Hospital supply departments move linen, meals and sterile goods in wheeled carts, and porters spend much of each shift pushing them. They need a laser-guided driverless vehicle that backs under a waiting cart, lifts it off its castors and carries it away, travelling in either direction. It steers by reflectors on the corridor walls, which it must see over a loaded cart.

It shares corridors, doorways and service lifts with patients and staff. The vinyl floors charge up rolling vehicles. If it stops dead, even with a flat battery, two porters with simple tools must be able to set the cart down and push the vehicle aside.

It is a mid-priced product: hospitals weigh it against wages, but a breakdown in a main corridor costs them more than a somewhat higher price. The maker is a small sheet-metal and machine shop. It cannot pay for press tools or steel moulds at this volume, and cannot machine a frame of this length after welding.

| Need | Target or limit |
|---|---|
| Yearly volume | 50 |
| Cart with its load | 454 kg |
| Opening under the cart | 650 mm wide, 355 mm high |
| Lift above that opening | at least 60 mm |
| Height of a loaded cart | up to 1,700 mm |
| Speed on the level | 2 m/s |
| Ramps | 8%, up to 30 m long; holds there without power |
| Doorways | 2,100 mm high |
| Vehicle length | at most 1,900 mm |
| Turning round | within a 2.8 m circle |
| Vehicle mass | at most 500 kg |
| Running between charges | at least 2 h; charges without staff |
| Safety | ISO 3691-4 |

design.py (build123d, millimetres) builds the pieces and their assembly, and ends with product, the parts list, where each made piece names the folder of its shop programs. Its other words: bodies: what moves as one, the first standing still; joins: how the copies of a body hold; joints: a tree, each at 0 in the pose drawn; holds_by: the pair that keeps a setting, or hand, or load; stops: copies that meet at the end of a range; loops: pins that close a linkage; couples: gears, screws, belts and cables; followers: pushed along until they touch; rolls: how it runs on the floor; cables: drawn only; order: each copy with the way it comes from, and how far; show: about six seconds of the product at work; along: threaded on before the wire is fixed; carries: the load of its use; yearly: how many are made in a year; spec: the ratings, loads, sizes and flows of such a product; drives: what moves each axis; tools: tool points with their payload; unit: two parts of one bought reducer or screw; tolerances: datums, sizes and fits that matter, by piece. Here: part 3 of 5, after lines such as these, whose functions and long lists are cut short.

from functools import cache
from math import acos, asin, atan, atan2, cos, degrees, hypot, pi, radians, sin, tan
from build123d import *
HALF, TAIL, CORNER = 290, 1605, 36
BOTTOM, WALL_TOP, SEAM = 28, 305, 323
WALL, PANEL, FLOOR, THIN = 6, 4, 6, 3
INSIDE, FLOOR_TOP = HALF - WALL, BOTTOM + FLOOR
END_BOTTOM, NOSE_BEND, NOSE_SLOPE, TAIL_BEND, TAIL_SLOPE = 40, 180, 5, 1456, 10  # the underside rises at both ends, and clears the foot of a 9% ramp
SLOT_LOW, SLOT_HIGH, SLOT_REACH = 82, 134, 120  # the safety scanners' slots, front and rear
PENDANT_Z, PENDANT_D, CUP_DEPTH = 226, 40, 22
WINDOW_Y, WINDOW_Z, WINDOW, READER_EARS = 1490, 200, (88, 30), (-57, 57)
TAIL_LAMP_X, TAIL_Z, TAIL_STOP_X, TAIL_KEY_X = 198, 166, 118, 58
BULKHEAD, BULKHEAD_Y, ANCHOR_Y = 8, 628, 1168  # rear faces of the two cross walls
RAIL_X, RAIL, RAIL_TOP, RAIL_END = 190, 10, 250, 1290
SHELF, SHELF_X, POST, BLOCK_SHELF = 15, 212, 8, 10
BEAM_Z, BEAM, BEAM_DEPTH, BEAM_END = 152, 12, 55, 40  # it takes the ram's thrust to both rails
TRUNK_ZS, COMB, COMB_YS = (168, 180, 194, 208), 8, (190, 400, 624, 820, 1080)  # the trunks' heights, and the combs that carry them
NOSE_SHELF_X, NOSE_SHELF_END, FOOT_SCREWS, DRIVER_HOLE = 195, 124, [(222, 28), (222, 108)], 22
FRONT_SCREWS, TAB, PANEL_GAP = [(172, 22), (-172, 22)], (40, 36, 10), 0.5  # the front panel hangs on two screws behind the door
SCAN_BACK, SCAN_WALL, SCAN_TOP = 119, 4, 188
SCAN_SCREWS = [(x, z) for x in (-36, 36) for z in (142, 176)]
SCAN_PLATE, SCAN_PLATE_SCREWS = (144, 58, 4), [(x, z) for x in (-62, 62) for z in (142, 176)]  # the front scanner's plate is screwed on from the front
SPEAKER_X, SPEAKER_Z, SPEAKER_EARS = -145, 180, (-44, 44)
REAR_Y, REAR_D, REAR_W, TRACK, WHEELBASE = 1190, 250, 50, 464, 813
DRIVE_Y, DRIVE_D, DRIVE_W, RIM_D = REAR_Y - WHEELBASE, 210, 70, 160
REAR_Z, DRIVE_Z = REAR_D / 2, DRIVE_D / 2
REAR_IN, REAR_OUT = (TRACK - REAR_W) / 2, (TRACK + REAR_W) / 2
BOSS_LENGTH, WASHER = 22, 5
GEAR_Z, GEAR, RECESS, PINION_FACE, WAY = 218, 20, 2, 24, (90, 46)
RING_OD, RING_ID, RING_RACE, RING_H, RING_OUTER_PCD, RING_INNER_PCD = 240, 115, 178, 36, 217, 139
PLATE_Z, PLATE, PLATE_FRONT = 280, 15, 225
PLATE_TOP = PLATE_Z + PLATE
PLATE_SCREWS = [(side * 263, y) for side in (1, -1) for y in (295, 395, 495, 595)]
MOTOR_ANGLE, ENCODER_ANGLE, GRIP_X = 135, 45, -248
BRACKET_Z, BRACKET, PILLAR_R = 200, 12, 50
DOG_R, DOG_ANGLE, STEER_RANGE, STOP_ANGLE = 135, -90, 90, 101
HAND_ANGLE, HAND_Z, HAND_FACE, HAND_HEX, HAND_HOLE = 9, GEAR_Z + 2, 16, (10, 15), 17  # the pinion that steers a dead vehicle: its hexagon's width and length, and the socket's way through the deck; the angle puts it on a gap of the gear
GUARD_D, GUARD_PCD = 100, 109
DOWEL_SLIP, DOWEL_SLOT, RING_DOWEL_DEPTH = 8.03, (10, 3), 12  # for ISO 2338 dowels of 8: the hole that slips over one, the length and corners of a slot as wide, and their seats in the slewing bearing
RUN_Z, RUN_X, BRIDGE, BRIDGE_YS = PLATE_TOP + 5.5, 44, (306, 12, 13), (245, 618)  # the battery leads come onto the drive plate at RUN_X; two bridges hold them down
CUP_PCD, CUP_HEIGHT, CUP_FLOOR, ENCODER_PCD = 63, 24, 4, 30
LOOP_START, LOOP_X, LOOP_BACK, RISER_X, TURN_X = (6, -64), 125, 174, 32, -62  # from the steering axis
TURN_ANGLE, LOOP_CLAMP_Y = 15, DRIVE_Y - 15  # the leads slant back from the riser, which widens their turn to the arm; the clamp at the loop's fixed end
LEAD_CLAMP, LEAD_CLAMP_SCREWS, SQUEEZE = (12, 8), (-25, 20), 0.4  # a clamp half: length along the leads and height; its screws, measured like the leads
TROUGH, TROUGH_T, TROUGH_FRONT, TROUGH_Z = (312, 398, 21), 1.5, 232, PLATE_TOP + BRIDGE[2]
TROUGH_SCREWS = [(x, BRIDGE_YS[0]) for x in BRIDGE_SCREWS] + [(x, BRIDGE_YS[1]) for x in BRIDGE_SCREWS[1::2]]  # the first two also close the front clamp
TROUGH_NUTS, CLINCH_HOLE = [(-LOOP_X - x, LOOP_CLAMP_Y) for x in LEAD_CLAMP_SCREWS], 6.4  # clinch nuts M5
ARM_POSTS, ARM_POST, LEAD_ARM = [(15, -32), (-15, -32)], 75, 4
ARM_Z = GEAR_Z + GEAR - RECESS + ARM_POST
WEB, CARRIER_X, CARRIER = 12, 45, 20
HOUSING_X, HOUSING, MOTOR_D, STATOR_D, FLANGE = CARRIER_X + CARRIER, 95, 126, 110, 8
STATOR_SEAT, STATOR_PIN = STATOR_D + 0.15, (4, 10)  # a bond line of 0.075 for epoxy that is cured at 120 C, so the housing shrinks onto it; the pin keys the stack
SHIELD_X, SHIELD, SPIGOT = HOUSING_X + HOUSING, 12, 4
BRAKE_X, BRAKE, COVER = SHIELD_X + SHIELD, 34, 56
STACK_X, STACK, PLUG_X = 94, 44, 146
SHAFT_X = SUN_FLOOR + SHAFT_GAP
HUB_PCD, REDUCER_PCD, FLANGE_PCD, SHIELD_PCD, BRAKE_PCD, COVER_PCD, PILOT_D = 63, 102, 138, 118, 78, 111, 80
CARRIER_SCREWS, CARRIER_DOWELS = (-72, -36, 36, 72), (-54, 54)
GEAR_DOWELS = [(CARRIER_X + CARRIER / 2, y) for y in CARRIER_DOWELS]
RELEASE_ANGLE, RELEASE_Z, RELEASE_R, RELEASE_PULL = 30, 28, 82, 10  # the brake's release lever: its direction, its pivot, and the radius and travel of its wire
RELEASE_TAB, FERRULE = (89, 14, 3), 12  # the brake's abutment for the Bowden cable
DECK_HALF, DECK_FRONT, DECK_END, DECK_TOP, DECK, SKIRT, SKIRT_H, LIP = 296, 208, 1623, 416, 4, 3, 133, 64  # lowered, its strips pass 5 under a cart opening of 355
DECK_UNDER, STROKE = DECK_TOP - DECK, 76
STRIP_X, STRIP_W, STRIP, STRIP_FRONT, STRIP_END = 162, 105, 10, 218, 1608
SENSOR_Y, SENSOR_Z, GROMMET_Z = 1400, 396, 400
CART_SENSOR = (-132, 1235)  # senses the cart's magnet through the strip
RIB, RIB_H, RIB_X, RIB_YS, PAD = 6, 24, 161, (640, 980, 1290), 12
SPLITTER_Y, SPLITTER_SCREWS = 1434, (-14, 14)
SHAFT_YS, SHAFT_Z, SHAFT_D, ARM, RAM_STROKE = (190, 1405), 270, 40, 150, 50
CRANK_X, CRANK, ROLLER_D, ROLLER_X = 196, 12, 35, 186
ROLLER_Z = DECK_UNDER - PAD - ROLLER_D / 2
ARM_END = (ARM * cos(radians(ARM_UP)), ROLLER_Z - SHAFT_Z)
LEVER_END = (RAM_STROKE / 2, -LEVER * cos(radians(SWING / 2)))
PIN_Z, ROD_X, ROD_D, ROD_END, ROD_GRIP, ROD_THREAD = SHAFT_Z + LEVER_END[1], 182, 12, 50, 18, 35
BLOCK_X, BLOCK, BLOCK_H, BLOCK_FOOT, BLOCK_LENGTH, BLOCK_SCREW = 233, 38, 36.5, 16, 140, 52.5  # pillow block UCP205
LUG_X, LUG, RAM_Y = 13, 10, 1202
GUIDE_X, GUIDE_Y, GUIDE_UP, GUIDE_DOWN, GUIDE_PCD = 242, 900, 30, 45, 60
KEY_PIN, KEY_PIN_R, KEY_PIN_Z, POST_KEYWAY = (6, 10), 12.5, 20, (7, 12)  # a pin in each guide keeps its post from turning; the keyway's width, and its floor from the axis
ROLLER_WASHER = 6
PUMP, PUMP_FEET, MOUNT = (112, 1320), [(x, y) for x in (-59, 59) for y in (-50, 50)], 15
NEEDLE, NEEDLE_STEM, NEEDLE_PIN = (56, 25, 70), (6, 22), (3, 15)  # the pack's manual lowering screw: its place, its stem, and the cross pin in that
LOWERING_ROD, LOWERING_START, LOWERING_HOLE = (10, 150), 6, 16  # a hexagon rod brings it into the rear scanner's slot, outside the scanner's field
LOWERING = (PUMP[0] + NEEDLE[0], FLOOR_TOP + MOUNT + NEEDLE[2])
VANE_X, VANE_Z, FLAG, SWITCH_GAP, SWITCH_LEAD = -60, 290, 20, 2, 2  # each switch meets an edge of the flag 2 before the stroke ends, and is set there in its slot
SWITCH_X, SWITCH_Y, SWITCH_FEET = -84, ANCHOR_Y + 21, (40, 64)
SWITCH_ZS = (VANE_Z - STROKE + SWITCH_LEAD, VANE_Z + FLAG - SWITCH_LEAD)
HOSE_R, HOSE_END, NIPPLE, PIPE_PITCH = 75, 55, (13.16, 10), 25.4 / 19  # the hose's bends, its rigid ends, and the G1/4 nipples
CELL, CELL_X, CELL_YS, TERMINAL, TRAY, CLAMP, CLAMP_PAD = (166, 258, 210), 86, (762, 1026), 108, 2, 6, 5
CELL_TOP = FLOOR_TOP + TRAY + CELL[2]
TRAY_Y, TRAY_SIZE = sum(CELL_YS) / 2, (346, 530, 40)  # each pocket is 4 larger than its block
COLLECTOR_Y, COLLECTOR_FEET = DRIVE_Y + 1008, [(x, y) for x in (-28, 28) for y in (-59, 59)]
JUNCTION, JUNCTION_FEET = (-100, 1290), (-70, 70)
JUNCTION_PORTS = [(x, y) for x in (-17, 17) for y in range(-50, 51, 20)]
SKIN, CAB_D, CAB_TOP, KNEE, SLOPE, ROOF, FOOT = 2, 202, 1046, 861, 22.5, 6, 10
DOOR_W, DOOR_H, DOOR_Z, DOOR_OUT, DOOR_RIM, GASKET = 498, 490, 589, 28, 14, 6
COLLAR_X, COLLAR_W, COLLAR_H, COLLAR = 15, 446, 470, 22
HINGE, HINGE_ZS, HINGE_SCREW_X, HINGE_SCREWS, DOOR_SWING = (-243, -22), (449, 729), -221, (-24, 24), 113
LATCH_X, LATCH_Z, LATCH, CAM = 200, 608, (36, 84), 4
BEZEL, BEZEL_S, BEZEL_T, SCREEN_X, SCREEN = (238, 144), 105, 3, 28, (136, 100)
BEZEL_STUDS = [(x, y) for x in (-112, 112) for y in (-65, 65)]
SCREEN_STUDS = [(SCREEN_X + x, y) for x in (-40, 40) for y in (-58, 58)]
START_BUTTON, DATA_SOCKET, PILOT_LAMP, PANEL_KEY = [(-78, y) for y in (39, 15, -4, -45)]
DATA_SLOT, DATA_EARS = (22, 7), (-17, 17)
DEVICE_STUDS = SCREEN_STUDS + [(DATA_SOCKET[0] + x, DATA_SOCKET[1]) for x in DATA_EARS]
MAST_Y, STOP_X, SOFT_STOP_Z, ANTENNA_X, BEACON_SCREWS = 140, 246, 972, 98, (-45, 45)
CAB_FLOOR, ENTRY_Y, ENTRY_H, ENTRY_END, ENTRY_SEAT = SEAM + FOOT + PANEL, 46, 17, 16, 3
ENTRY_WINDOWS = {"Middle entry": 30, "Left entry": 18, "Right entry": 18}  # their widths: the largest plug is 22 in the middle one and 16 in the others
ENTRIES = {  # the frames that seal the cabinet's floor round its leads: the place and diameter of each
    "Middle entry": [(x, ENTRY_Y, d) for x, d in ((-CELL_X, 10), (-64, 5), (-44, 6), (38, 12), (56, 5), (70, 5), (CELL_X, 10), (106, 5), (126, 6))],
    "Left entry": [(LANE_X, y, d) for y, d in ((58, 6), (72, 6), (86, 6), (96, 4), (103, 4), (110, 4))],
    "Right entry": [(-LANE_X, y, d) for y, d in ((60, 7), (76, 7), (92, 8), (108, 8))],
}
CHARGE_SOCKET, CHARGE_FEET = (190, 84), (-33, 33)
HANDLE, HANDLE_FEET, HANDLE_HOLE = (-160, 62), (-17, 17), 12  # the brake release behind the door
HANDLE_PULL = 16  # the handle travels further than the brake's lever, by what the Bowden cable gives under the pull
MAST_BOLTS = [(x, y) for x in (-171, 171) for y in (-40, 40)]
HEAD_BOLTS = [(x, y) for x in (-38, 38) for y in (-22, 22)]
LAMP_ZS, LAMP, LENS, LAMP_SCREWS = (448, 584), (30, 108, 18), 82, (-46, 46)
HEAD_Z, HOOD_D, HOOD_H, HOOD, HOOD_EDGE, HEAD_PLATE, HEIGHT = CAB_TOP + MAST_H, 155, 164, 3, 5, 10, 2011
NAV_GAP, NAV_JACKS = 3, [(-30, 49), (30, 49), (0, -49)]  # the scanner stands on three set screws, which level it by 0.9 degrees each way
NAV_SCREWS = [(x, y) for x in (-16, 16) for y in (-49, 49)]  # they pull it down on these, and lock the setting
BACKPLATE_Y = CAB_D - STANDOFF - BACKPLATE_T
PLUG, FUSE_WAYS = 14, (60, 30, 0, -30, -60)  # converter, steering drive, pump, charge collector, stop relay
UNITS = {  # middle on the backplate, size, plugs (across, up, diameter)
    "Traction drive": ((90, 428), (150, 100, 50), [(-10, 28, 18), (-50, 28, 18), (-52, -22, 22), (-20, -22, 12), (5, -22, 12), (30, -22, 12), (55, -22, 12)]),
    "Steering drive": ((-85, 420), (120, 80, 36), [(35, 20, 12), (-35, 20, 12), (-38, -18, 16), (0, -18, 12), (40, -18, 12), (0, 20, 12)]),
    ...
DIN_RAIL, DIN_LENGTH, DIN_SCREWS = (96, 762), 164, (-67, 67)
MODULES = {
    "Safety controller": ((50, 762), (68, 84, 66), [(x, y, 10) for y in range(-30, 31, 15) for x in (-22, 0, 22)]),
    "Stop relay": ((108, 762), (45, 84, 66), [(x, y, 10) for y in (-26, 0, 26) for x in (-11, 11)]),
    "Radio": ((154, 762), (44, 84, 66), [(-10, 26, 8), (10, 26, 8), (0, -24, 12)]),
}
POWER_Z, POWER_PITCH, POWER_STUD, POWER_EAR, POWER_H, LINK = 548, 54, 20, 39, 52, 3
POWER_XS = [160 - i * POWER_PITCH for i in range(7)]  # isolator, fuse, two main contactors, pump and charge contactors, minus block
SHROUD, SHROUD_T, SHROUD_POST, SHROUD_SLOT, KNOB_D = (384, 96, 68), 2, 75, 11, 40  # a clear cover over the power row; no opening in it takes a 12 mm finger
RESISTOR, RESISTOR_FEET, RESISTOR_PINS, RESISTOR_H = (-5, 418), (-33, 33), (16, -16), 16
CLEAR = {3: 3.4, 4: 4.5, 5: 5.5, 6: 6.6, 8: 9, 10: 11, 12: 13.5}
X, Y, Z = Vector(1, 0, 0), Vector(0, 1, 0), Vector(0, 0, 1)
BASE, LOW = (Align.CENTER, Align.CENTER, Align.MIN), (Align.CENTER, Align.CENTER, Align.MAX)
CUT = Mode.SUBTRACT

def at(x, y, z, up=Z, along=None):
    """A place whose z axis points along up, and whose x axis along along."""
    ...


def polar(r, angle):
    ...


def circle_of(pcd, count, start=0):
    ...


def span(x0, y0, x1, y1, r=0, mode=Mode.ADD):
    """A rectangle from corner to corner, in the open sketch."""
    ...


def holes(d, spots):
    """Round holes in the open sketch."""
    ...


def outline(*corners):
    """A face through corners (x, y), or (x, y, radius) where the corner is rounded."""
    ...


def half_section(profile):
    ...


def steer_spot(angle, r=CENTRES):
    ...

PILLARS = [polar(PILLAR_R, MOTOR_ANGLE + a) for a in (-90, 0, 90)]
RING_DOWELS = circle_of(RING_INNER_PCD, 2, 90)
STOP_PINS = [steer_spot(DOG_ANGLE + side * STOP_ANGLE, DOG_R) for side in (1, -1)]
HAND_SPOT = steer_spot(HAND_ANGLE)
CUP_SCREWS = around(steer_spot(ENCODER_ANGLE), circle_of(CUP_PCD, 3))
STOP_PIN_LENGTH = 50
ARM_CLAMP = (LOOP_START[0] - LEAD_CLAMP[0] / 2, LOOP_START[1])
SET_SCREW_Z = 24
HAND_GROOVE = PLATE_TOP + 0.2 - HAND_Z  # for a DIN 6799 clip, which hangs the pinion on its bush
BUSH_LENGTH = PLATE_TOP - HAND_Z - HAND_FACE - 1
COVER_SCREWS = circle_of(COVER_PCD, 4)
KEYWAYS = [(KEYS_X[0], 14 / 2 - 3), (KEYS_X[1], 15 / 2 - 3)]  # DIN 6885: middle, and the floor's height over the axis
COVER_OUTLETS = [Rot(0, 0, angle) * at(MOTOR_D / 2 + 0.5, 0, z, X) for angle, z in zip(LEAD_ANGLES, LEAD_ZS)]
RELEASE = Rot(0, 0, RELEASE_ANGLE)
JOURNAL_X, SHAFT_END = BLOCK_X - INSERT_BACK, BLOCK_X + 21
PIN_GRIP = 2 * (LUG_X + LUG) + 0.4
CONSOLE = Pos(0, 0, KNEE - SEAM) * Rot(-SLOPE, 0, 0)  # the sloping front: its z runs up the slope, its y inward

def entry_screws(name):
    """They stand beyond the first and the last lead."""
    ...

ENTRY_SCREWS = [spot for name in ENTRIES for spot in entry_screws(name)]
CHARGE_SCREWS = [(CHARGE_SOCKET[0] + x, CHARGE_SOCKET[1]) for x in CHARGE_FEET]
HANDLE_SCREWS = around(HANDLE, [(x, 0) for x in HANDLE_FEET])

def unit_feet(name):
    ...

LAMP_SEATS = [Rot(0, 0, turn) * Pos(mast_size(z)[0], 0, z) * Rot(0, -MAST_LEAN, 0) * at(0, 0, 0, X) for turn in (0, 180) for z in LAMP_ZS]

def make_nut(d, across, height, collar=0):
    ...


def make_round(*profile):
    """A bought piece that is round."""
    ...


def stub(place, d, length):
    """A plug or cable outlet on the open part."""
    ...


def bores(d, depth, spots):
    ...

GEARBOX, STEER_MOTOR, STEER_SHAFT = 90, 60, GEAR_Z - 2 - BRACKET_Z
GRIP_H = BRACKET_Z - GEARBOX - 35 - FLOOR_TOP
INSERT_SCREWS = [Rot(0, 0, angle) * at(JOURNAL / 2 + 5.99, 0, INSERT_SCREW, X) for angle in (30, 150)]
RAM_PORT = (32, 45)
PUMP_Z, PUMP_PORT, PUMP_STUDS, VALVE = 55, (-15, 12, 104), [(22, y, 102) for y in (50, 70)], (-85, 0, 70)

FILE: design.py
def make_power_pack():
    with BuildPart() as pack:
        stub(at(0, -25, PUMP_Z, -Y), 94, 80)  # tank
        fillet(pack.edges().sort_by(Axis.Y)[0], 14)
        stub(Pos(0, -72, PUMP_Z + 40), 24, 20)  # filler with breather
        stub(at(0, 25, PUMP_Z, Y), 80, 122)  # motor
        chamfer(pack.edges().sort_by(Axis.Y)[-1], 4)
        with Locations((0, 60, PUMP_Z + 32)):
            Box(28, 44, 22, align=BASE)
        for x, y, z in PUMP_STUDS:
            stub(at(x, y, z, -X), 10, 10)
        with BuildSketch():
            RectangleRounded(136, 118, 8)
            holes(CLEAR[6], PUMP_FEET)
        extrude(amount=5)
        Box(90, 50, 100, align=BASE)  # pump and valve block
        stub(Pos(*PUMP_PORT[:2], 100), 17, 4)
        stub(Pos(*PUMP_PORT), *NIPPLE)
        stub(at(-45, 0, VALVE[2], -X), 32, 32)  # lowering valve
        stub(at(-77, 0, VALVE[2], -X), 10, 8)
        stub(Pos(22, 0, 100), 18, 18)  # relief valve
        with Locations(at(*NEEDLE, Y)):  # seat of the manual lowering screw
            Box(22, 22, 30, align=LOW)
        bores(10, 16, [at(*NEEDLE, Y)])
        bores(3, 22, [at(*NEEDLE, Y)])
    return pack.part


def make_lowering_screw():
    (stem, reach), (pin, pin_z) = NEEDLE_STEM, NEEDLE_PIN
    with BuildPart() as screw:
        revolve(half_section([(0, -18.5), (3, -13.5), (5, -13.5, 0.5), (5, 0, 0.5), (stem / 2, 0), (stem / 2, reach, 0.5), (0, reach)]), Axis.Z)
        with Locations(at(0, 0, pin_z, Y)):
            Cylinder((pin + 0.1) / 2, 2 * stem, mode=CUT)
    return screw.part


def make_hose_end():
    d, length = NIPPLE
    with BuildPart() as end:
        add(make_nut(d, 19, 16))
        revolve(half_section([(2, length), (7, length), (7, 22), (8.5, 22), (8.5, HOSE_END, 1), (2, HOSE_END)]), Axis.Z)
    return end.part


def make_rubber_mount():
    return make_round((0, -FLOOR), (3, -FLOOR), (3, 0), (10, 0), (10, 2), (9, MOUNT / 2), (10, MOUNT - 2), (10, MOUNT), (3, MOUNT), (3, MOUNT + 13), (0, MOUNT + 13))


def make_grommet(bore, hole, t):
    return make_round((bore / 2, -t - 1.5), (hole / 2 + 1.5, -t - 1.5, 1), (hole / 2 + 1.5, -t), (hole / 2, -t), (hole / 2, 0), (hole / 2 + 2, 0), (hole / 2 + 2, 1.5), (bore / 2, 1.5))


SPLITTER_H, SPLITTER_PLUGS = 12, [at(-34, 0, 6, -X), at(0, 0, 24), at(0, -22, 6, -Y)]  # from the two sensors, and to the junction box


def make_splitter():
    with BuildPart() as splitter:
        with BuildSketch():
            RectangleRounded(44, 20, 3)
            holes(CLEAR[4], [(x, 0) for x in SPLITTER_SCREWS])
        extrude(amount=SPLITTER_H)
        for place in SPLITTER_PLUGS:
            stub(place * Pos(0, 0, -12), 10, 12)
    return splitter.part


def make_cord_grip():
    with BuildPart() as grip:
        stub(Pos(0, 0, -FLOOR), 5, FLOOR)
        stub(Pos(), 12, GRIP_H - 5)
        stub(at(-6, 0, GRIP_H, X), 14, 12)
        bores(8.2, 12, [at(6, 0, GRIP_H, X)])
    return grip.part


def make_barrel_sensor(d, length):
    return make_round((0, -length), (d / 4, -length), (d / 2, 6 - length), (d / 2, 0, 0.5), (0, 0))


# ---- Bought electrics
TERMINAL_H, BOOT_SNOUT, COLLECTOR_STUDS = 16, 23.5, [(x, -30, 48) for x in (-18, 18)]


def make_battery():
    with BuildPart() as block:
        with BuildSketch():
            RectangleRounded(*CELL[:2], 8)
        extrude(amount=CELL[2])
        fillet(block.edges().group_by(Axis.Z)[0], 3)
        with BuildSketch(Plane.XY.offset(CELL[2] - 30)):
            Rectangle(*CELL[:2])
            RectangleRounded(CELL[0] - 4, CELL[1] - 4, 6, mode=CUT)
        extrude(amount=4, mode=CUT)
        for y in (-TERMINAL, TERMINAL):
            stub(Pos(0, y, CELL[2]), 18, TERMINAL_H)
            bores(6, 12, [(0, y, CELL[2] + TERMINAL_H)])
    return block.part


def make_link_fuse():
    with BuildPart() as fuse:
        with BuildSketch():
            SlotCenterToCenter(2 * CELL_X, 18)
            for side in (1, -1):
                with Locations((side * CELL_X, 0)):
                    SlotCenterToCenter(4, CLEAR[6], mode=CUT)
        extrude(amount=LINK)
        with Locations((0, 0, LINK / 2)):
            Box(2 * (CELL_X - BOOT_SNOUT) - 1, 28, 22)
    return fuse.part


def make_terminal_boot():
    """It grips the terminal screw's head, and covers post and lug."""
    with BuildPart() as boot:
        for r, top, mode in ((14, 8, Mode.ADD), (12, 0.5, CUT)):
            with BuildSketch(Plane.XY.offset(1 - TERMINAL_H)):
                Circle(r)
                span(-r, 0, r, BOOT_SNOUT)
            extrude(amount=TERMINAL_H - 1 + top, mode=mode)
        Cylinder(9.8 / 2, 6, align=BASE, mode=CUT)
    return boot.part


def make_collector():
    with BuildPart() as collector:
        with BuildSketch():
            RectangleRounded(76, 134, 6)
            holes(CLEAR[6], COLLECTOR_FEET)
        extrude(amount=4)
        with BuildSketch(Plane.XY.offset(-8)):
            RectangleRounded(78, 96, 5)
        extrude(amount=46)
        for x, y, z in COLLECTOR_STUDS:
            stub(Pos(x, y, z - 10), 12, 10)
    return collector.part


def make_collector_shoe():
    with BuildPart() as shoe:
        extrude(Plane.YZ * outline((-42, 0), (-32, -5), (32, -5), (42, 0)), 11, both=True)
    return shoe.part


JUNCTION_H = 50


def make_junction():
    with BuildPart() as box:
        with BuildSketch():
            RectangleRounded(30, 154, 6)
            holes(CLEAR[5], [(0, y) for y in JUNCTION_FEET])
        extrude(amount=4)
        with BuildSketch():
            RectangleRounded(60, 124, 5)
        extrude(amount=30)
        for spot in JUNCTION_PORTS:
            stub(Pos(*spot, 30), 14, JUNCTION_H - 30)
    return box.part


SCANNER_PLUG = (30, -20, 9)


def make_scanner():
    with BuildPart() as scanner:
        extrude(outline((-51, 0, 3), (-51, -105, 45), (51, -105, 45), (51, 0, 3)), 58, dir=-Z)
        with Locations((0, SCANNER_PLUG[1], 0)):
            Box(40, 34, 18, align=BASE)
        stub(at(*SCANNER_PLUG, -X), 13, 12)
        bores(5, 10, [at(x, 0, z - SCAN_TOP, Y) for x, z in SCAN_SCREWS])
    return scanner.part


def make_scanner_window():
    return make_round((0, -58), (39, -58, 2), (39, -50), (37, -50), (47, 0), (0, 0))


READER_PLUG = (-28, 0, -42)


def make_reader():
    with BuildPart() as reader:
        with BuildSketch():
            RectangleRounded(WINDOW[0] - 1, WINDOW[1] - 1, 3)
        extrude(amount=2 * WALL - 1)
        Box(96, 38, 34, align=LOW)
        with BuildSketch():
            RectangleRounded(128, 16, 4)
            holes(CLEAR[5], [(x, 0) for x in READER_EARS])
        extrude(amount=-3)
        stub(Pos(-READER_PLUG[0], *READER_PLUG[1:]), 11, 9)
    return reader.part


SPEAKER_PLUG = (22, 42, 18)


def make_speaker():
    with BuildPart() as speaker:
        revolve(half_section([(0, 0), (35, 0), (35, 36, 1), (31, 36), (10, 22), (0, 25)]), Axis.Z)
        with BuildSketch():
            SlotCenterToCenter(2 * SPEAKER_EARS[1], 12, rotation=90)
            holes(CLEAR[4], [(0, y) for y in SPEAKER_EARS])
        extrude(amount=4)
        stub(at(*SPEAKER_PLUG, -Y), 10, 22)
    return speaker.part


def make_lamp():
    """A ribbed lens, and a tab at each end for its screw."""
    w, length, h = LAMP
    with BuildPart() as lamp:
        for z, shrink in ((0, 0), (h / 2, 0), (h - 3, 4), (h, 12)):
            with BuildSketch(Plane.XY.offset(z)):
                RectangleRounded(w - shrink, LENS - shrink, 4)
        loft(ruled=True)
        with Locations((0, 0, h)), GridLocations(0, 5, 1, 12):
            Box(w, 1.5, 0.8, align=LOW, mode=CUT)
        with BuildSketch():
            RectangleRounded(w - 5, length, 7)
        extrude(amount=h / 2 + 1)
        with Locations((0, 0, h / 2 + 1)), GridLocations(0, LENS + 1, 1, 2):
            Box(w, 1, 2, align=LOW, mode=CUT)
        bores(CLEAR[3], h, [(0, y, h) for y in LAMP_SCREWS])
        bores(6.5, h - 7, [(0, y, h) for y in LAMP_SCREWS])
        stub(Pos(0, 0, -4), 12, 4)
    return lamp.part


def make_beacon():
    with BuildPart() as beacon:
        with BuildSketch(Plane.XY.offset(6)):
            RectangleRounded(140, 80, 22)
        extrude(amount=45, taper=5)
        fillet(beacon.edges().group_by(Axis.Z)[-1], 14)
        with BuildSketch():
            RectangleRounded(128, 68, 16)
        extrude(amount=6)
        bores(6, 12, [at(x, 0, 0, -Z) for x in BEACON_SCREWS])
        stub(Pos(0, 0, -10), 9, 10)
    return beacon.part


BUTTON_DEPTH = 32

def make_button(*head):
    """A 22 mm panel device with that head."""
    return make_round((0, -BUTTON_DEPTH), (10.4, -BUTTON_DEPTH, 1), (10.4, -14), (11, -14), (11, 0), *head)


def make_soft_stop():
    return make_button((16, 0), (15, 4), (11, 4), (11, 2), (9.5, 2), (9.5, 3.5, 0.8), (0, 3.5))


def make_start_button():
    with BuildPart() as button:
        add(make_button((0, 0)))
        for side, height in ((26, 3), (21, 5.5)):  # frame and lens
            with BuildSketch():
                RectangleRounded(side, side, 5)
            extrude(amount=height)
        fillet(button.edges().group_by(Axis.Z)[-1], 1.5)
    return button.part


DATA_DEPTH, PILOT_DEPTH = 26, 20


def make_data_socket():
    """Its mouth takes a USB A plug, 12 x 4.5."""
    with BuildPart() as socket:
        with BuildSketch():
            RectangleRounded(DATA_SLOT[0] - 0.6, DATA_SLOT[1] - 0.6, 1.5)
        extrude(amount=BEZEL_T - 1)
        with BuildSketch():
            SlotCenterToCenter(2 * DATA_EARS[1], 9)
            holes(CLEAR[3], [(x, 0) for x in DATA_EARS])
        extrude(amount=-3)
        Box(DATA_SLOT[0], 10, DATA_DEPTH, align=LOW)
        with Locations((0, 0, BEZEL_T - 1)):
            Box(12.5, 5.1, 9, align=LOW, mode=CUT)
    return socket.part


def make_pilot_lamp():
    return make_round((0, -PILOT_DEPTH), (4, -PILOT_DEPTH, 0.5), (4, 0), (5.5, 0), (5, 2), (3, 2), (2, 3.5), (0, 4))


def make_key_switch():
    with BuildPart() as switch:
        add(make_button((16, 0), (15, 6), (9, 6), (9, 9, 0.8), (0, 9)))
        with Locations((0, 0, 9)):
            Box(2, 10, 5, align=LOW, mode=CUT)
    return switch.part


def make_mushroom():
    return make_round((0, 0), (12, 0), (12, 12), (19, 13), (19, 16), (13, 19), (0, 20))


ANTENNA_STEM = 16


def make_antenna():
    return make_round((0, -ANTENNA_STEM), (5, -ANTENNA_STEM), (5, 0), (8, 0), (8, 14), (6.5, 18), (6.5, 45), (3.5, 146, 1), (0, 146))


NAV_Z = HEAD_PLATE + NAV_GAP
NAV_BODY = HOOD_H - NAV_Z - 2


def make_nav_scanner():
    with BuildPart() as scanner:
        with BuildSketch():
            RectangleRounded(104, 114, 30)
        extrude(amount=NAV_BODY - 14)
        Cylinder(50, NAV_BODY, align=BASE)
        bores(30.2, 30.2, [(0, 0, NAV_BODY)])
        bores(5, 16, [at(*spot, 0, -Z) for spot in NAV_SCREWS])
        stub(Pos(0, 0, -6), 16, 6)
    return scanner.part


def make_nav_head():
    top = HEIGHT - HEAD_Z - NAV_Z - NAV_BODY
    with BuildPart() as head:
        revolve(half_section([(0, -30), (15, -30), (15, 0.5), (52, 0.5), (50, top - 8), (46, top - 2), (40, top), (0, top)]), Axis.Z)
        bores(30, 8, [at(0, -54, top / 2, -Y)])
    return head.part


SCREEN_DEPTH = 42


def make_display():
    with BuildPart() as display:
        with BuildSketch():
            RectangleRounded(SCREEN[0] - 0.6, SCREEN[1] - 0.6, 2)
        extrude(amount=BEZEL_T - 1)
        Box(SCREEN[0] + 10, SCREEN[1] + 6, 30, align=LOW)
        with BuildSketch():
            with Locations(*[(x - SCREEN_X, y) for x, y in SCREEN_STUDS]):
                Rectangle(14, 10)
                Circle(CLEAR[3] / 2, mode=CUT)
        extrude(amount=-3)
        stub(Pos(0, 0, -SCREEN_DEPTH), 14, 12)
    return display.part


def make_hinge_base():
    with BuildPart() as base:
        with BuildSketch():
            span(11, 0.5, 30, -HINGE[1])
        extrude(amount=18, both=True)
        with BuildSketch():
            add(outline((0, -3), (13, -3), (13, 2), (11, 2), (11, 0.5), (0, 0.5)))
            Circle(3.4)
        extrude(amount=10, both=True)
        Cylinder(1.8, 64)
        bores(4, 12, [at(HINGE_SCREW_X - HINGE[0], -HINGE[1], dz / 2, Y) for dz in HINGE_SCREWS])
    return base.part


def make_hinge_leaf():
    with BuildPart() as leaf:
        with BuildSketch():
            span(0, -4, 30, 0)
            Circle(3.4)
            holes(3.7, [(0, 0)])
        extrude(amount=32, both=True)
        Box(28, 20, 20.4, mode=CUT)
        bores(4, 4, [at(HINGE_SCREW_X - HINGE[0], 0, dz, Y) for dz in HINGE_SCREWS])
    return leaf.part


LATCH_DEPTH = DOOR_OUT + SKIN


def make_latch():
    with BuildPart() as latch:
        with BuildSketch():
            with Locations((0, -18)):
                RectangleRounded(*LATCH, 6)
        extrude(amount=5)
        chamfer(latch.edges().group_by(Axis.Z)[-1], 1.2)
        with Locations((0, 16, 5)):  # finger pocket
            Box(26, 8, 3, align=LOW, mode=CUT)
        with Locations((0, -11.5, 5)):  # the seam between its head and its plate
            Box(LATCH[0], 1, 1, align=LOW, mode=CUT)
        stub(Pos(0, 0, -18), 22, 18)
        bores(12.2, 30, [(0, 0, 5)])
        bores(20.2, 4, [(0, 0, 5)])
    return latch.part


def make_latch_plug():
    with BuildPart() as plug:
        revolve(half_section([(0, -LATCH_DEPTH), (6, -LATCH_DEPTH), (6, 1), (10, 1), (10, 5.5, 0.5), (0, 5.5)]), Axis.Z)
        with Locations((0, 0, -LATCH_DEPTH)):
            Box(8, 8, CAM - 0.2, align=LOW)
        with Locations((0, 0, 5.5)):
            Box(2, 12, 3, align=LOW, mode=CUT)
        bores(6, 14, [at(0, 0, 0.2 - LATCH_DEPTH - CAM, -Z)])
    return plug.part


def make_unit(name):
    _, (w, h, depth), plugs = UNITS[name]
    with BuildPart() as unit:
        with BuildSketch():
            RectangleRounded(w, h, 3)
            holes(CLEAR[4], unit_feet(name))
        extrude(amount=5)
        with BuildSketch():
            RectangleRounded(w - 26, h, 3)
        extrude(amount=depth)
        if name == "Fuse block":
            with Locations(*[(x, 0, depth) for x in FUSE_WAYS]):
                Box(9, 29, 12, align=BASE)
        else:
            with Locations((0, 0, depth)), GridLocations(0, 9, 1, int(h / 9) - 1):
                Box(w, 4, 5, align=LOW, mode=CUT)
        for x, y, d in plugs:
            stub(Pos(x, y, depth - 6), d, PLUG + 6)
    return unit.part


DIN_H = 7.5  # EN 60715 rail, 35 x 7.5


def make_din_rail():
    half = [(13.5, 0), (13.5, DIN_H - 1), (17.5, DIN_H - 1), (17.5, DIN_H), (12.5, DIN_H), (12.5, 1)]
    with BuildPart() as rail:
        extrude(Plane.YZ * outline(*half, *[(-y, z) for y, z in half[::-1]]), DIN_LENGTH / 2, both=True)
        bores(CLEAR[4], 1, [(x, 0, 1) for x in DIN_SCREWS])
    return rail.part


def make_module(name):
    _, (w, h, depth), plugs = MODULES[name]
    half = [(17.55, DIN_H), (17.55, DIN_H - 1), (14.5, DIN_H - 1), (14.5, 3), (h / 2, 3), (h / 2, DIN_H + depth - 12), (h / 2 - 6, DIN_H + depth)]
    with BuildPart() as module:
        extrude(Plane.YZ * outline(*half, *[(-y, z) for y, z in half[::-1]]), w / 2, both=True)
        for x, y, d in plugs:
            stub(Pos(x, y, DIN_H + depth), d, PLUG)
    return module.part


def make_resistor():
    with BuildPart() as resistor:
        with BuildSketch():
            RectangleRounded(26, 2 * RESISTOR_FEET[1] + 12, 4)
            holes(CLEAR[4], [(0, y) for y in RESISTOR_FEET])
        extrude(amount=5)
        Box(18, 50, RESISTOR_H, align=BASE)
        for y in RESISTOR_PINS:
            stub(Pos(0, y, RESISTOR_H), 7, PLUG)
    return resistor.part


def make_entry(name):
    (x0, y0), (x1, y1) = entry_screws(name)
    with BuildPart() as frame:
        with BuildSketch():
            with Locations(((x0 + x1) / 2, (y0 + y1) / 2)):
                SlotOverall(hypot(x1 - x0, y1 - y0) + 14, ENTRY_WINDOWS[name] + 2 * ENTRY_SEAT, rotation=degrees(atan2(y1 - y0, x1 - x0)))
            holes(CLEAR[4], [(x0, y0), (x1, y1)])
            for x, y, d in ENTRIES[name]:
                holes(d, [(x, y)])
        extrude(amount=ENTRY_H)
    return frame.part


CHARGE_PLUGS = [(x, -24, 12) for x in (10, -10)]


def make_charge_socket():
    with BuildPart() as socket:
        with BuildSketch():
            RectangleRounded(2 * CHARGE_FEET[1] + 12, 24, 4)
            holes(CLEAR[4], [(x, 0) for x in CHARGE_FEET])
        extrude(amount=5)
        Box(44, 24, 48, align=BASE)
        with Locations((0, 0, 48)), GridLocations(17, 0, 2, 1):
            Box(15, 16, 20, align=LOW, mode=CUT)
        for x, y, z in CHARGE_PLUGS:
            stub(at(x, y, z, Y), 12, 12)
    return socket.part


KNOB_Z, KNOB_STOP = SHROUD_POST - 3, 6


def make_power_part(kind):
    with BuildPart() as part:
        with BuildSketch():
            RectangleRounded(44, 2 * POWER_EAR + 12, 5)
            holes(CLEAR[4], [(0, -POWER_EAR), (0, POWER_EAR)])
        extrude(amount=5)
        if kind == "contactor":
            Cylinder(21, POWER_H, align=BASE)
        with BuildSketch(Plane.XY.offset(POWER_H)):
            RectangleRounded(30 if kind in ("fuse", "block") else 44, 62, 4)
        extrude(amount=-22 if kind == "contactor" else -POWER_H)
        for y in (-POWER_STUD, POWER_STUD):
            stub(Pos(0, y, POWER_H), 6, PLUG)
        if kind == "contactor":
            stub(Pos(0, 0, POWER_H), 9, PLUG)
        if kind == "fuse":
            with Locations((0, 0, POWER_H)):
                Box(22, 16, 8, align=BASE)
        if kind == "isolator":  # its neck brings the knob out through the shroud; a groove ends the quarter turn
            stub(Pos(0, 0, POWER_H), 18, KNOB_Z - POWER_H)
            bores(6.1, 15, [(0, 0, KNOB_Z)])
            with BuildSketch(Plane.XY.offset(KNOB_Z)):
                SlotArc(Edge.make_circle(KNOB_STOP, start_angle=0, end_angle=90), 3.04)
            extrude(amount=-4, mode=CUT)
    return part.part


def make_isolator_knob():
    with BuildPart() as knob:
        with BuildSketch(Plane.XY.offset(8)):
            RectangleRounded(KNOB_D - 2, 10, 4)
        extrude(amount=20)
        chamfer(knob.edges().group_by(Axis.Z)[-1], 1.5)
        Cylinder(KNOB_D / 2, 8, align=BASE)
        stub(Pos(0, 0, -14), 6, 14)
        stub(Pos(KNOB_STOP, 0, -3), 3, 3)
    return knob.part


HANDLE_SEAT, HANDLE_TOP = 8, 46  # where the handle's collar rests in its guide, and the guide's top


def make_release_guide():
    with BuildPart() as guide:
        with BuildSketch():
            SlotCenterToCenter(2 * HANDLE_FEET[1], 18)
            holes(CLEAR[4], [(x, 0) for x in HANDLE_FEET])
        extrude(amount=5)
        stub(Pos(), 16, HANDLE_TOP)
        stub(Pos(0, 0, -FERRULE), HANDLE_HOLE - 1, FERRULE)
        top = HANDLE_SEAT + 6 + HANDLE_PULL
        revolve(half_section([(0, -FERRULE), (1.25, -FERRULE), (1.25, HANDLE_SEAT), (5.6, HANDLE_SEAT), (5.6, top), (3.05, top), (3.05, HANDLE_TOP), (0, HANDLE_TOP)]), Axis.Z, mode=CUT)
    return guide.part


def make_release_handle():
    with BuildPart() as handle:
        stub(at(-32, 0, HANDLE_TOP + 26, X), 14, 64)
        chamfer(handle.edges().filter_by(GeomType.CIRCLE), 2)
        stub(Pos(0, 0, HANDLE_SEAT), 11, 6)
        stub(Pos(0, 0, HANDLE_SEAT), 6, HANDLE_TOP + 26 - HANDLE_SEAT)
    return handle.part


# ---- Where the pieces lie
def lengthwise(x):
    """For a plate drawn in y and z, from x toward +x."""
    return at(x, 0, 0, X)


def crosswise(y):
    """For a plate drawn in x and z, from y toward the front."""
    return at(0, y, 0, -Y)


def pair(x, t):
    return [lengthwise(x), lengthwise(-x - t)]


def flipped(y, z, t):
    """For a level plate drawn at +x, and its turned-over twin."""
    return [Pos(0, y, z), at(0, y, z + t, -Z, -X)]


def outward(x, y, z, way=1):
    return [at(side * x, y, z, side * way * X) for side in (1, -1)]


def on(place, spots, z=0, under=False):
    """Places at spots of that place's plane, pointing out of it or, if under, into it."""
    return [place * at(x, y, z, -Z if under else Z) for x, y in spots]


def axle(x):
    return at(x, DRIVE_Y, DRIVE_Z, X)


def facing_gear(angle, z):
    return Pos(*steer_spot(angle), z) * Rot(0, 0, angle + 180)


STEER, GEARMOTOR = Pos(0, DRIVE_Y, 0), Pos(*steer_spot(MOTOR_ANGLE), BRACKET_Z)
ENCODER = Pos(*steer_spot(ENCODER_ANGLE), PLATE_Z - CUP_HEIGHT)
PINION, SMALL_PINION = facing_gear(MOTOR_ANGLE, GEAR_Z - 2), facing_gear(ENCODER_ANGLE, GEAR_Z + 4)
PUMP_BASE, COLLECTOR = Pos(*PUMP, FLOOR_TOP + MOUNT), Pos(0, COLLECTOR_Y, FLOOR_TOP)
RAM = at(0, RAM_Y, PIN_Z, Y, X)
NEEDLE_SEAT, LEVER_PIVOT, PULL = PUMP_BASE * at(*NEEDLE, Y), axle(BRAKE_X) * RELEASE * Pos(0, 0, RELEASE_Z), Pos(*HANDLE, CAB_FLOOR)
LEAD_CLAMPS = [STEER * at(*ARM_CLAMP, ARM_Z + LEAD_ARM + LEAD_CLAMP[1], Z, -Y),
               *[at(-LOOP_X, y, TROUGH_Z + TROUGH_T + LEAD_CLAMP[1], Z, -X) for y in (BRIDGE_YS[0], LOOP_CLAMP_Y)]]  # the steered one and the two fixed ones
SCANNERS = [Pos(0, SCAN_BACK - SCAN_PLATE[2], SCAN_TOP), Pos(0, TAIL - SCAN_BACK, SCAN_TOP) * Rot(0, 0, 180)]
READER, SPEAKER = at(WALL - INSIDE, WINDOW_Y, WINDOW_Z, -X, -Y), at(SPEAKER_X, SCAN_BACK, SPEAKER_Z, -Y)
TAIL_LAMPS = [at(x, TAIL, TAIL_Z, Y, Z) for x in (TAIL_LAMP_X, -TAIL_LAMP_X)]
MAST, HEAD = Pos(0, MAST_Y, CAB_TOP), Pos(0, MAST_Y, HEAD_Z)
MAST_LAMPS = [MAST * seat for seat in LAMP_SEATS]
BEZEL_FACE = Pos(0, 0, SEAM) * CONSOLE * at(0, 0, BEZEL_S, -Y)
BACK = crosswise(BACKPLATE_Y)
KNOB = BACK * Pos(POWER_XS[0], POWER_Z, KNOB_Z)
LATCH_FACE = at(LATCH_X, -DOOR_OUT, LATCH_Z, -Y)
TAIL_STOP, TAIL_KEY = (at(x, TAIL, TAIL_Z, Y) for x in (TAIL_STOP_X, TAIL_KEY_X))
START, PILOT, KEY_SWITCH = on(BEZEL_FACE, [START_BUTTON, PILOT_LAMP, PANEL_KEY], BEZEL_T)
PENDANT = at(0, PANEL + CUP_DEPTH - 3, PENDANT_Z, -Y)
STOPS, SOFT_STOPS = on(MAST, [(STOP_X, 0), (-STOP_X, 0)]), outward(HALF, MAST_Y, SOFT_STOP_Z)
PINS = [(y + LEVER_END[0], PIN_Z) for y in SHAFT_YS]
ROLLERS = [(y + ARM_END[0], ROLLER_Z) for y in SHAFT_YS]
GUIDES = [(GUIDE_X, GUIDE_Y), (-GUIDE_X, GUIDE_Y)]
SWITCHES, SWITCH_BRACKET = [at(VANE_X - SWITCH_GAP, SWITCH_Y, z, X) for z in SWITCH_ZS], Pos(SWITCH_X, SWITCH_Y, BEAM_Z + BEAM) * Rot(0, 0, 180)
BLOCKS = [at(side * BLOCK_X, y, SHAFT_Z, side * X, side * Y) for y in SHAFT_YS for side in (1, -1)]
BLOCK_BOLTS = [(side * BLOCK_X, y + dy) for y in SHAFT_YS for side in (1, -1) for dy in (-BLOCK_SCREW, BLOCK_SCREW)]
HOSE_ENDS = [PUMP_BASE * Pos(*PUMP_PORT), RAM * at(-RAM_PORT[0], 0, RAM_PORT[1], -X)]
SPLITTER, CHARGER = at(RIB / 2 - RIB_X, SPLITTER_Y, GROMMET_Z, X), Pos(*CHARGE_SOCKET, CAB_FLOOR)
DECK_SENSORS = [at(DECK_HALF, SENSOR_Y, SENSOR_Z, X), Pos(*CART_SENSOR, DECK_TOP - 0.5)]
COMBS = [(side, y) for side in (1, -1) for y in COMB_YS] + [(1, SHAFT_YS[1])]
FUSE_Y, POST_FOOT = CELL_YS[1] + TERMINAL, RAIL_TOP - GUIDE_DOWN
TERMINALS = [  # each is turned toward its lead
    Pos(side * CELL_X, y, CELL_TOP + TERMINAL_H + LINK * (y == FUSE_Y)) * Rot(0, 0, turn)
    for side in (1, -1) for y, turn in zip([y + dy for y in CELL_YS for dy in (-TERMINAL, TERMINAL)], (0, 0, 180, side * 90))]
LINKS = [(i, (1, -1)[i % 2]) for i in range(4)]
RING_TOP, LOCK_RING = GEAR_Z + GEAR - RECESS + RING_H, 5


def behind(place, t):
    """The place of a nut behind a panel t thick."""
    return place * at(0, 0, -t, -Z)


PLACES = {
    "Floor": [Pos(0, 0, BOTTOM)],
    "Left wall": [lengthwise(INSIDE)],
    "Right wall": [lengthwise(-HALF)],
    "Guard lip": [Pos(0, 0, END_BOTTOM)],
    "Tail lip": [Pos(0, TAIL, END_BOTTOM) * Rot(0, 0, 180)],
    "Front panel": [Pos(0, 0, SLOT_HIGH)],
    "Panel tab": [Pos(x, PANEL, SEAM - SHELF - TAB[2]) for x, _ in FRONT_SCREWS],
    "Front screw": on(Pos(), FRONT_SCREWS, CAB_FLOOR),
    "Tail panel": [Pos(0, TAIL, SLOT_HIGH) * Rot(0, 0, 180)],
    "Socket cup": [at(0, PANEL + CUP_DEPTH, PENDANT_Z, -Y)],
    "Scanner wall": [crosswise(SCAN_BACK + SCAN_WALL), crosswise(TAIL - SCAN_BACK)],
    "Bulkhead": [crosswise(BULKHEAD_Y)],
    "Anchor wall": [crosswise(ANCHOR_Y)],
    "Anchor beam": [Pos(0, ANCHOR_Y, BEAM_Z)],
    "Rail": pair(RAIL_X, RAIL),
    "Axle boss": outward(INSIDE - BOSS_LENGTH, REAR_Y, REAR_Z),
    "Ram lug": pair(LUG_X, LUG),
    "Block shelf": [place for y in SHAFT_YS for place in flipped(y, SHAFT_Z - BLOCK_H - BLOCK_SHELF, BLOCK_SHELF)],
    "Shelf post": [place for y in SHAFT_YS for place in (crosswise(y + POST / 2), at(0, y - POST / 2, 0, Y, -X))],
    "Guide shelf": on(Pos(), GUIDES, RAIL_TOP - SHELF),
    "Ledge": flipped(0, PLATE_Z - SHELF, SHELF),
    "Nose shelf": [Pos(0, 0, SEAM - SHELF)],
    "Reader pad": [READER],
    "Cable comb": [crosswise(y + COMB / 2) if side > 0 else at(0, y - COMB / 2, 0, Y, -X) for side, y in COMBS],
    "Rear wheel": outward(REAR_IN, REAR_Y, REAR_Z),
    "Rear tyre": outward(REAR_IN, REAR_Y, REAR_Z),
    **{f"Wheel bearing {ring}": outward(REAR_IN, REAR_Y, REAR_Z) + outward(REAR_OUT - 16, REAR_Y, REAR_Z) for ring in ("inner", "outer")},
    "Bearing spacer": outward(REAR_IN + 16, REAR_Y, REAR_Z),
    "Inner spacer": outward(RAIL_X + RAIL, REAR_Y, REAR_Z),
    "Rear axle": outward(RAIL_X + 1, REAR_Y, REAR_Z),
    "End washer": outward(RAIL_X, REAR_Y, REAR_Z, -1) + on(Pos(), GUIDES, POST_FOOT, True),
    "End screw": outward(RAIL_X - WASHER, REAR_Y, REAR_Z, -1) + on(Pos(), GUIDES, POST_FOOT - WASHER, True),
    "Drive plate": [Pos(0, 0, PLATE_Z)],
    "Plate screw": on(Pos(), PLATE_SCREWS, PLATE_TOP),
    "Stop pin": on(Pos(), STOP_PINS, PLATE_TOP - STOP_PIN_LENGTH),
    "Ring dowel": on(STEER, RING_DOWELS, PLATE_Z - RING_DOWEL_DEPTH),
    "Guard ring": [STEER * Pos(0, 0, PLATE_TOP)],
    "Guard screw": on(STEER, circle_of(GUARD_PCD, 2), PLATE_TOP + 4),
    "Cable bridge": [Pos(0, 0, PLATE_TOP) * crosswise(y + BRIDGE[1] / 2) for y in BRIDGE_YS],
    "Loop trough": [Pos(0, 0, TROUGH_Z)],
    "Trough nut": on(Pos(), TROUGH_NUTS, TROUGH_Z, True),
    "Bridge screw": on(Pos(), TROUGH_SCREWS[2:], TROUGH_Z + TROUGH_T),
    "Lead liner": [STEER],
    "Arm post": on(STEER, ARM_POSTS, ARM_Z - ARM_POST),
    "Lead arm": [STEER * Pos(0, 0, ARM_Z)],
    "Arm screw": on(STEER, ARM_POSTS, ARM_Z + LEAD_ARM),
    "Lead clamp": [place * Rot(turn, 0, 0) for place in LEAD_CLAMPS for turn in (180, 0)],
    **{name: on(place, [(x, 0) for x in LEAD_CLAMP_SCREWS], LEAD_CLAMP[1]) for name, place in zip(("Arm clamp screw", "Trough clamp screw", "Loop clamp screw"), LEAD_CLAMPS)},
    "Slewing inner ring": [STEER * Pos(0, 0, PLATE_Z - RING_H)],
    "Slewing outer ring": [STEER * Pos(0, 0, RING_TOP - RING_H)],
    "Inner ring screw": on(STEER, circle_of(RING_INNER_PCD, 8, 22.5), PLATE_TOP),
    "Outer ring screw": on(STEER, circle_of(RING_OUTER_PCD, 8, 22.5), RING_TOP - 11),
    "Steering gear": [STEER * Pos(0, 0, GEAR_Z)],
    "Dog": on(STEER, [polar(DOG_R, DOG_ANGLE)], GEAR_Z + GEAR),
    "Carrier screw": on(STEER, [(CARRIER_X + CARRIER / 2, y) for y in CARRIER_SCREWS], GEAR_Z + GEAR - RECESS),
    "Carrier dowel": on(STEER, GEAR_DOWELS, GEAR_Z - 10),
    "Wheel carrier": [axle(CARRIER_X)],
    **{name: [axle(0)] for name in ("Reducer", "Reducer output", "Reducer input")},
    "Reducer screw": on(axle(HOUSING_X), circle_of(REDUCER_PCD, 6)),
    "Drive hub": [axle(-DRIVE_W / 2)],
    "Drive tyre": [axle(-DRIVE_W / 2)],
    "Hub screw": on(axle(-DRIVE_W / 2), circle_of(HUB_PCD, 6), under=True),
    "Motor housing": [axle(HOUSING_X)],
    "Housing screw": on(axle(HOUSING_X), circle_of(FLANGE_PCD, 4, 45), FLANGE),
    "Stator": [axle(STACK_X)],
    "Stator pin": [Pos(STACK_X + STACK / 2, DRIVE_Y, DRIVE_Z + MOTOR_D / 2 - STATOR_PIN[1])],
    "Rotor": [axle(STACK_X)],
    "Motor shaft": [axle(SHAFT_X)],
    "Shaft key": [at(x, DRIVE_Y, DRIVE_Z + floor) for x, floor in KEYWAYS],
    **{f"Motor bearing {ring}": [axle(HOUSING_X + 2), axle(SHIELD_X - SPIGOT)] for ring in ("inner", "outer")},
    "End shield": [axle(SHIELD_X)],
    "Wave spring": [axle(SHIELD_X + 8)],
    "Shield screw": on(axle(BRAKE_X), circle_of(SHIELD_PCD, 4, 45)),
    **{name: [axle(BRAKE_X)] for name in ("Brake", "Brake disc", "Brake cover")},
    "Brake lever": [LEVER_PIVOT],
    "Brake screw": on(axle(BRAKE_X), circle_of(BRAKE_PCD, 3, 90), BRAKE),
    **{name: [axle(BRAKE_X + BRAKE)] for name in ("Motor encoder", "Encoder disc")},
    "Motor encoder screw": on(axle(BRAKE_X + BRAKE), [(-26, 0), (26, 0)], 2),
    "Cover screw": on(axle(BRAKE_X), COVER_SCREWS, 6),
    "Cover grommet": [axle(BRAKE_X) * place for place in COVER_OUTLETS],
    "Power socket": [Pos(PLUG_X, DRIVE_Y, DRIVE_Z + MOTOR_D / 2)],
    "Steering bracket": [GEARMOTOR],
    "Steering gearbox": [GEARMOTOR],
    "Steering output": [facing_gear(MOTOR_ANGLE, BRACKET_Z)],
    **{name: [GEARMOTOR * Pos(0, 0, -GEARBOX)] for name in ("Steering motor", "Steering rotor")},
    "Cord grip": [Pos(GRIP_X, GEARMOTOR.position.Y, FLOOR_TOP)],
    "Gearbox screw": on(GEARMOTOR, circle_of(66, 4), BRACKET),
    "Pillar": on(GEARMOTOR, PILLARS, BRACKET),
    "Lower pillar screw": on(GEARMOTOR, PILLARS, under=True),
    "Upper pillar screw": on(GEARMOTOR, PILLARS, PLATE_TOP - BRACKET_Z),
    "Steering pinion": [PINION],
    "Pinion key": [PINION * at(6.5, 0, 12, X, Z)],
    "Pinion washer": [PINION * Pos(0, 0, PINION_FACE)],
    "Pinion screw": [PINION * Pos(0, 0, PINION_FACE + THIN)],
    "Encoder cup": [ENCODER],
    "Steering encoder": [ENCODER * Pos(0, 0, CUP_FLOOR)],
    "Encoder shaft": [facing_gear(ENCODER_ANGLE, PLATE_Z - CUP_HEIGHT + CUP_FLOOR)],
    "Encoder screw": on(ENCODER, circle_of(ENCODER_PCD, 3), under=True),
    "Cup screw": on(Pos(), CUP_SCREWS, PLATE_TOP),
    "Encoder pinion": [SMALL_PINION],
    "Hand bush": [Pos(*HAND_SPOT, PLATE_TOP - BUSH_LENGTH)],
    "Hand pinion": [facing_gear(HAND_ANGLE, HAND_Z)],
    "Set screw": [SMALL_PINION * at(-14.5, 0, SET_SCREW_Z, -X)],
    "Lift shaft": [at(-SHAFT_END, y, SHAFT_Z, X) for y in SHAFT_YS],
    "Crank": [Pos(0, y, SHAFT_Z) * place for y in SHAFT_YS for place in pair(CRANK_X, CRANK)],
    "Ram lever": [Pos(0, SHAFT_YS[1], SHAFT_Z) * place for place in pair(LUG_X, LUG)],
    **{name: BLOCKS for name in ("Pillow block", "Block insert")},
    "Insert screw": [block * place for block in BLOCKS for place in INSERT_SCREWS],
    "Block washer": on(Pos(), BLOCK_BOLTS, SHAFT_Z - BLOCK_H + BLOCK_FOOT),
    "Block screw": on(Pos(), BLOCK_BOLTS, SHAFT_Z - BLOCK_H + BLOCK_FOOT + 2),
    "Roller stud": [place for spot in ROLLERS for place in outward(CRANK_X, *spot)],
    "Roller": [place for spot in ROLLERS for place in outward(ROLLER_X - 9, *spot)],
    "Roller washer": [place for spot in ROLLERS for place in outward(CRANK_X + CRANK, *spot)],
    "Roller nut": [place for spot in ROLLERS for place in outward(CRANK_X + CRANK + ROLLER_WASHER, *spot)],
    "Tie rod": [at(side * ROD_X, PINS[0][0] + ROD_END - ROD_GRIP, PIN_Z, Y) for side in (1, -1)],
    **{name: [at(side * ROD_X, *pin, X, way * Y) for pin, way in zip(PINS, (1, -1)) for side in (1, -1)] for name in ("Rod end", "Rod ball")},
    "Rod nut": [at(side * ROD_X, y + way * ROD_END, z, way * Y, Z) for (y, z), way in zip(PINS, (1, -1)) for side in (1, -1)],
    "Rod spacer": [place for pin in PINS for place in outward(ROD_X + 8, *pin)],
    "Rod screw": [place for pin in PINS for place in outward(ROD_X - 8, *pin, -1)],
    "Ram barrel": [RAM],
    "Ram rod": [RAM],
    "Ram pin": [at(-LUG_X - LUG, y, PIN_Z, X) for y in (RAM_Y, PINS[1][0])],
    "Pin clip": [at(PIN_GRIP - LUG_X - LUG, y, PIN_Z, X, -Z) for y in (RAM_Y, PINS[1][0])] + [at(*HAND_SPOT, HAND_Z + HAND_GROOVE, Z, -X)],
    "Power pack": [PUMP_BASE],
    "Lowering screw": [NEEDLE_SEAT],
    "Lowering rod": [NEEDLE_SEAT * Pos(0, 0, LOWERING_START)],
    "Lowering pin": [NEEDLE_SEAT * at(0, LOWERING_ROD[0] / 2, NEEDLE_PIN[1], -Y)],
    "Rod grommet": [at(LOWERING[0], TAIL - SCAN_BACK, LOWERING[1], Y)],
    "Hose end": HOSE_ENDS,
    "Rubber mount": on(PUMP_BASE, PUMP_FEET, -MOUNT),
    "Pump nut": on(PUMP_BASE, PUMP_FEET, 5),
    "Guide": on(Pos(), GUIDES, RAIL_TOP),
    "Key pin": [at(x, y + KEY_PIN_R, RAIL_TOP + KEY_PIN_Z, Y) for x, y in GUIDES],
    "Guide screw": [place for spot in GUIDES for place in on(Pos(*spot), circle_of(GUIDE_PCD, 4, 45), RAIL_TOP + 10)],
    "Switch bracket": [SWITCH_BRACKET],
    "Bracket screw": on(SWITCH_BRACKET, [(x, 0) for x in SWITCH_FEET], PANEL),
    "Lift switch": SWITCHES,
    "Switch nut": [at(x, SWITCH_Y, z, way) for x, way in ((SWITCH_X + PANEL, X), (SWITCH_X, -X)) for z in SWITCH_ZS],
    "Deck plate": [Pos(0, DECK_FRONT, DECK_TOP)],
    "Left skirt": [lengthwise(DECK_HALF - SKIRT)],
    "Right skirt": [lengthwise(-DECK_HALF)],
    "Long rib": [Pos(0, 0, DECK_UNDER) * place for place in pair(RIB_X - RIB / 2, RIB)],
    "Cross rib": [Pos(0, 0, DECK_UNDER) * crosswise(y + RIB / 2) for y in RIB_YS],
    "Roller track": [Pos(0, *spot) * place for spot in ROLLERS for place in pair(ROLLER_X - PAD / 2, PAD)],

    "Switch vane": [lengthwise(VANE_X)],
    "Post pad": on(Pos(), GUIDES, DECK_UNDER - PAD),
    "Guide post": on(Pos(), GUIDES, POST_FOOT),
    "Post screw": on(Pos(), GUIDES, DECK_UNDER),
    "Deck strip": [Pos(side * STRIP_X, (STRIP_FRONT + STRIP_END) / 2, DECK_TOP) for side in (1, -1)],
    "Cart sensor": DECK_SENSORS,
    "Grommet": [at(RIB_X + RIB / 2, SENSOR_Y, GROMMET_Z, X), at(CART_SENSOR[0], RIB_YS[2] + RIB / 2, GROMMET_Z, Y)],
    "Sensor splitter": [SPLITTER],
    "Splitter screw": on(SPLITTER, [(x, 0) for x in SPLITTER_SCREWS], SPLITTER_H),
    "Sensor nut": [behind(DECK_SENSORS[0], SKIRT), behind(DECK_SENSORS[1], DECK - 0.5)],
    "Battery tray": [Pos(0, TRAY_Y, FLOOR_TOP)],
    "Long divider": [Pos(0, TRAY_Y, FLOOR_TOP + TRAY) * lengthwise(-TRAY / 2)],
    "Cross divider": [Pos(0, TRAY_Y, FLOOR_TOP + TRAY) * crosswise(TRAY / 2)],
    "Battery": [Pos(side * CELL_X, y, FLOOR_TOP + TRAY) for side in (1, -1) for y in CELL_YS],
    "Link fuse": [Pos(0, FUSE_Y, CELL_TOP + TERMINAL_H)],
    **{name: TERMINALS for name in ("Terminal screw", "Terminal boot")},
    "Clamp pad": [Pos(0, y, RAIL_TOP - CLAMP_PAD) for y in CELL_YS],
    "Clamp bar": [Pos(0, y, RAIL_TOP) for y in CELL_YS],
    "Clamp screw": [Pos(side * (RAIL_X + RAIL / 2), y, RAIL_TOP + CLAMP) for side in (1, -1) for y in CELL_YS],
    "Collector": [COLLECTOR],
    "Collector shoe": on(COLLECTOR, [(x, 0) for x, _, _ in COLLECTOR_STUDS], -8),
    "Collector screw": on(COLLECTOR, COLLECTOR_FEET, 4),
    "Junction box": [Pos(*JUNCTION, FLOOR_TOP)],
    "Junction screw": on(Pos(*JUNCTION), [(0, y) for y in JUNCTION_FEET], FLOOR_TOP + 4),
    "Safety scanner": SCANNERS,
    "Scanner window": [place * Pos(0, -56, -58) for place in SCANNERS],
    "Scanner screw": [SCANNERS[1] * at(x, SCAN_WALL, z - SCAN_TOP, Y) for x, z in SCAN_SCREWS],
    "Scanner plate": [crosswise(SCAN_BACK)],
    "Sunk scanner screw": on(crosswise(SCAN_BACK), SCAN_SCREWS, under=True),
    "Scanner plate screw": on(crosswise(SCAN_BACK), SCAN_PLATE_SCREWS, SCAN_PLATE[2]),
    "Cart reader": [READER],
    "Reader screw": on(READER, [(x, 0) for x in READER_EARS], -3, True),
    "Speaker": [SPEAKER],
    "Speaker screw": on(SPEAKER, [(0, y) for y in SPEAKER_EARS], 4),
    "Earthing strap": [at(SPEAKER_X, TAIL - SCAN_BACK - SCAN_WALL, 0, -Y)],
    "Strap screw": [at(SPEAKER_X, TAIL - SCAN_BACK - SCAN_WALL - THIN, SPEAKER_Z + z, -Y) for z in SPEAKER_EARS],
    "Lamp": MAST_LAMPS + TAIL_LAMPS,
    "Lamp screw": [place for lamp in MAST_LAMPS + TAIL_LAMPS for place in on(lamp, [(0, y) for y in LAMP_SCREWS], 7)],
    "Soft stop": SOFT_STOPS + [TAIL_STOP],
    "Key switch": [KEY_SWITCH],
    "Rescue key": [TAIL_KEY],
    "Start button": [START],
    "Pilot lamp": [PILOT],
    "Pilot nut": [behind(PILOT, BEZEL_T)],
    "Data socket": on(BEZEL_FACE, [DATA_SOCKET]),
    "Pendant socket": [PENDANT],
    "Emergency stop": STOPS,
    "Mushroom": [place * Pos(0, 0, 14) for place in STOPS],
    "Lock ring": [behind(place, t) for places, t in ((STOPS, ROOF), (SOFT_STOPS, SKIN), ([START, KEY_SWITCH], BEZEL_T), ([TAIL_STOP, TAIL_KEY], PANEL), ([PENDANT], 3), ([LATCH_FACE], SKIN)) for place in places],
    "Cabinet shell": [Pos(0, 0, SEAM)],
    "Console": [Pos(0, 0, SEAM) * CONSOLE],
    "Cabinet back": [crosswise(CAB_D)],
    "Roof": [Pos(0, 0, CAB_TOP - ROOF)],
    "Cabinet foot": flipped(0, SEAM, FOOT),
    "Cabinet floor": [Pos(0, 0, CAB_FLOOR - PANEL)],
    **{name: [Pos(0, 0, CAB_FLOOR)] for name in ENTRIES},
    "Entry screw": on(Pos(), ENTRY_SCREWS, CAB_FLOOR + ENTRY_H),
    "Charge socket": [CHARGER],
    "Socket screw": on(Pos(), CHARGE_SCREWS, CAB_FLOOR + 5),
    **{name: [PULL] for name in ("Release guide", "Release handle")},
    "Release screw": on(Pos(), HANDLE_SCREWS, CAB_FLOOR + 5),
    "Foot screw": [at(side * x, y, SEAM - SHELF, -Z) for side in (1, -1) for x, y in FOOT_SCREWS],
    "Door collar": [at(COLLAR_X, 0, DOOR_Z, -Y, way) for way in (X, -X)],
    "Door": [at(0, -DOOR_OUT, DOOR_Z, Y, X)],
    "Door gasket": [at(COLLAR_X, SKIN - DOOR_OUT, DOOR_Z, Y, X)],
    **{name: [Pos(*HINGE, z) for z in HINGE_ZS] for name in ("Hinge base", "Hinge leaf")},
    "Hinge screw": [at(HINGE_SCREW_X, SKIN, z + dz / 2, Y) for z in HINGE_ZS for dz in HINGE_SCREWS],
    "Door screw": [at(HINGE_SCREW_X, -DOOR_OUT, z + dz, -Y) for z in HINGE_ZS for dz in HINGE_SCREWS],
    **{name: [LATCH_FACE] for name in ("Latch", "Latch plug")},
    "Latch cam": [behind(LATCH_FACE, LATCH_DEPTH)],
    "Cam screw": [behind(LATCH_FACE, LATCH_DEPTH + CAM)],
    "Operator panel": [BEZEL_FACE],
    "Panel stud": on(BEZEL_FACE, BEZEL_STUDS, BEZEL_T, True),
    "Panel nut": on(BEZEL_FACE, BEZEL_STUDS, -SKIN, True),
    "Display": on(BEZEL_FACE, [(SCREEN_X, 0)]),
    "Display stud": on(BEZEL_FACE, DEVICE_STUDS, BEZEL_T, True),
    "Display nut": on(BEZEL_FACE, DEVICE_STUDS, -3, True),
    "Beacon": [MAST],
    "Beacon screw": on(MAST, [(x, 0) for x in BEACON_SCREWS], -ROOF, True),
    "Antenna": on(MAST, [(ANTENNA_X, 0), (-ANTENNA_X, 0)]),
    "Antenna nut": on(MAST, [(ANTENNA_X, 0), (-ANTENNA_X, 0)], -ROOF, True),
    "Mast": [MAST],
    "Mast screw": on(MAST, MAST_BOLTS, -ROOF, True),
    "Head plate": [HEAD],
    "Head screw": on(HEAD, HEAD_BOLTS, HEAD_PLATE),
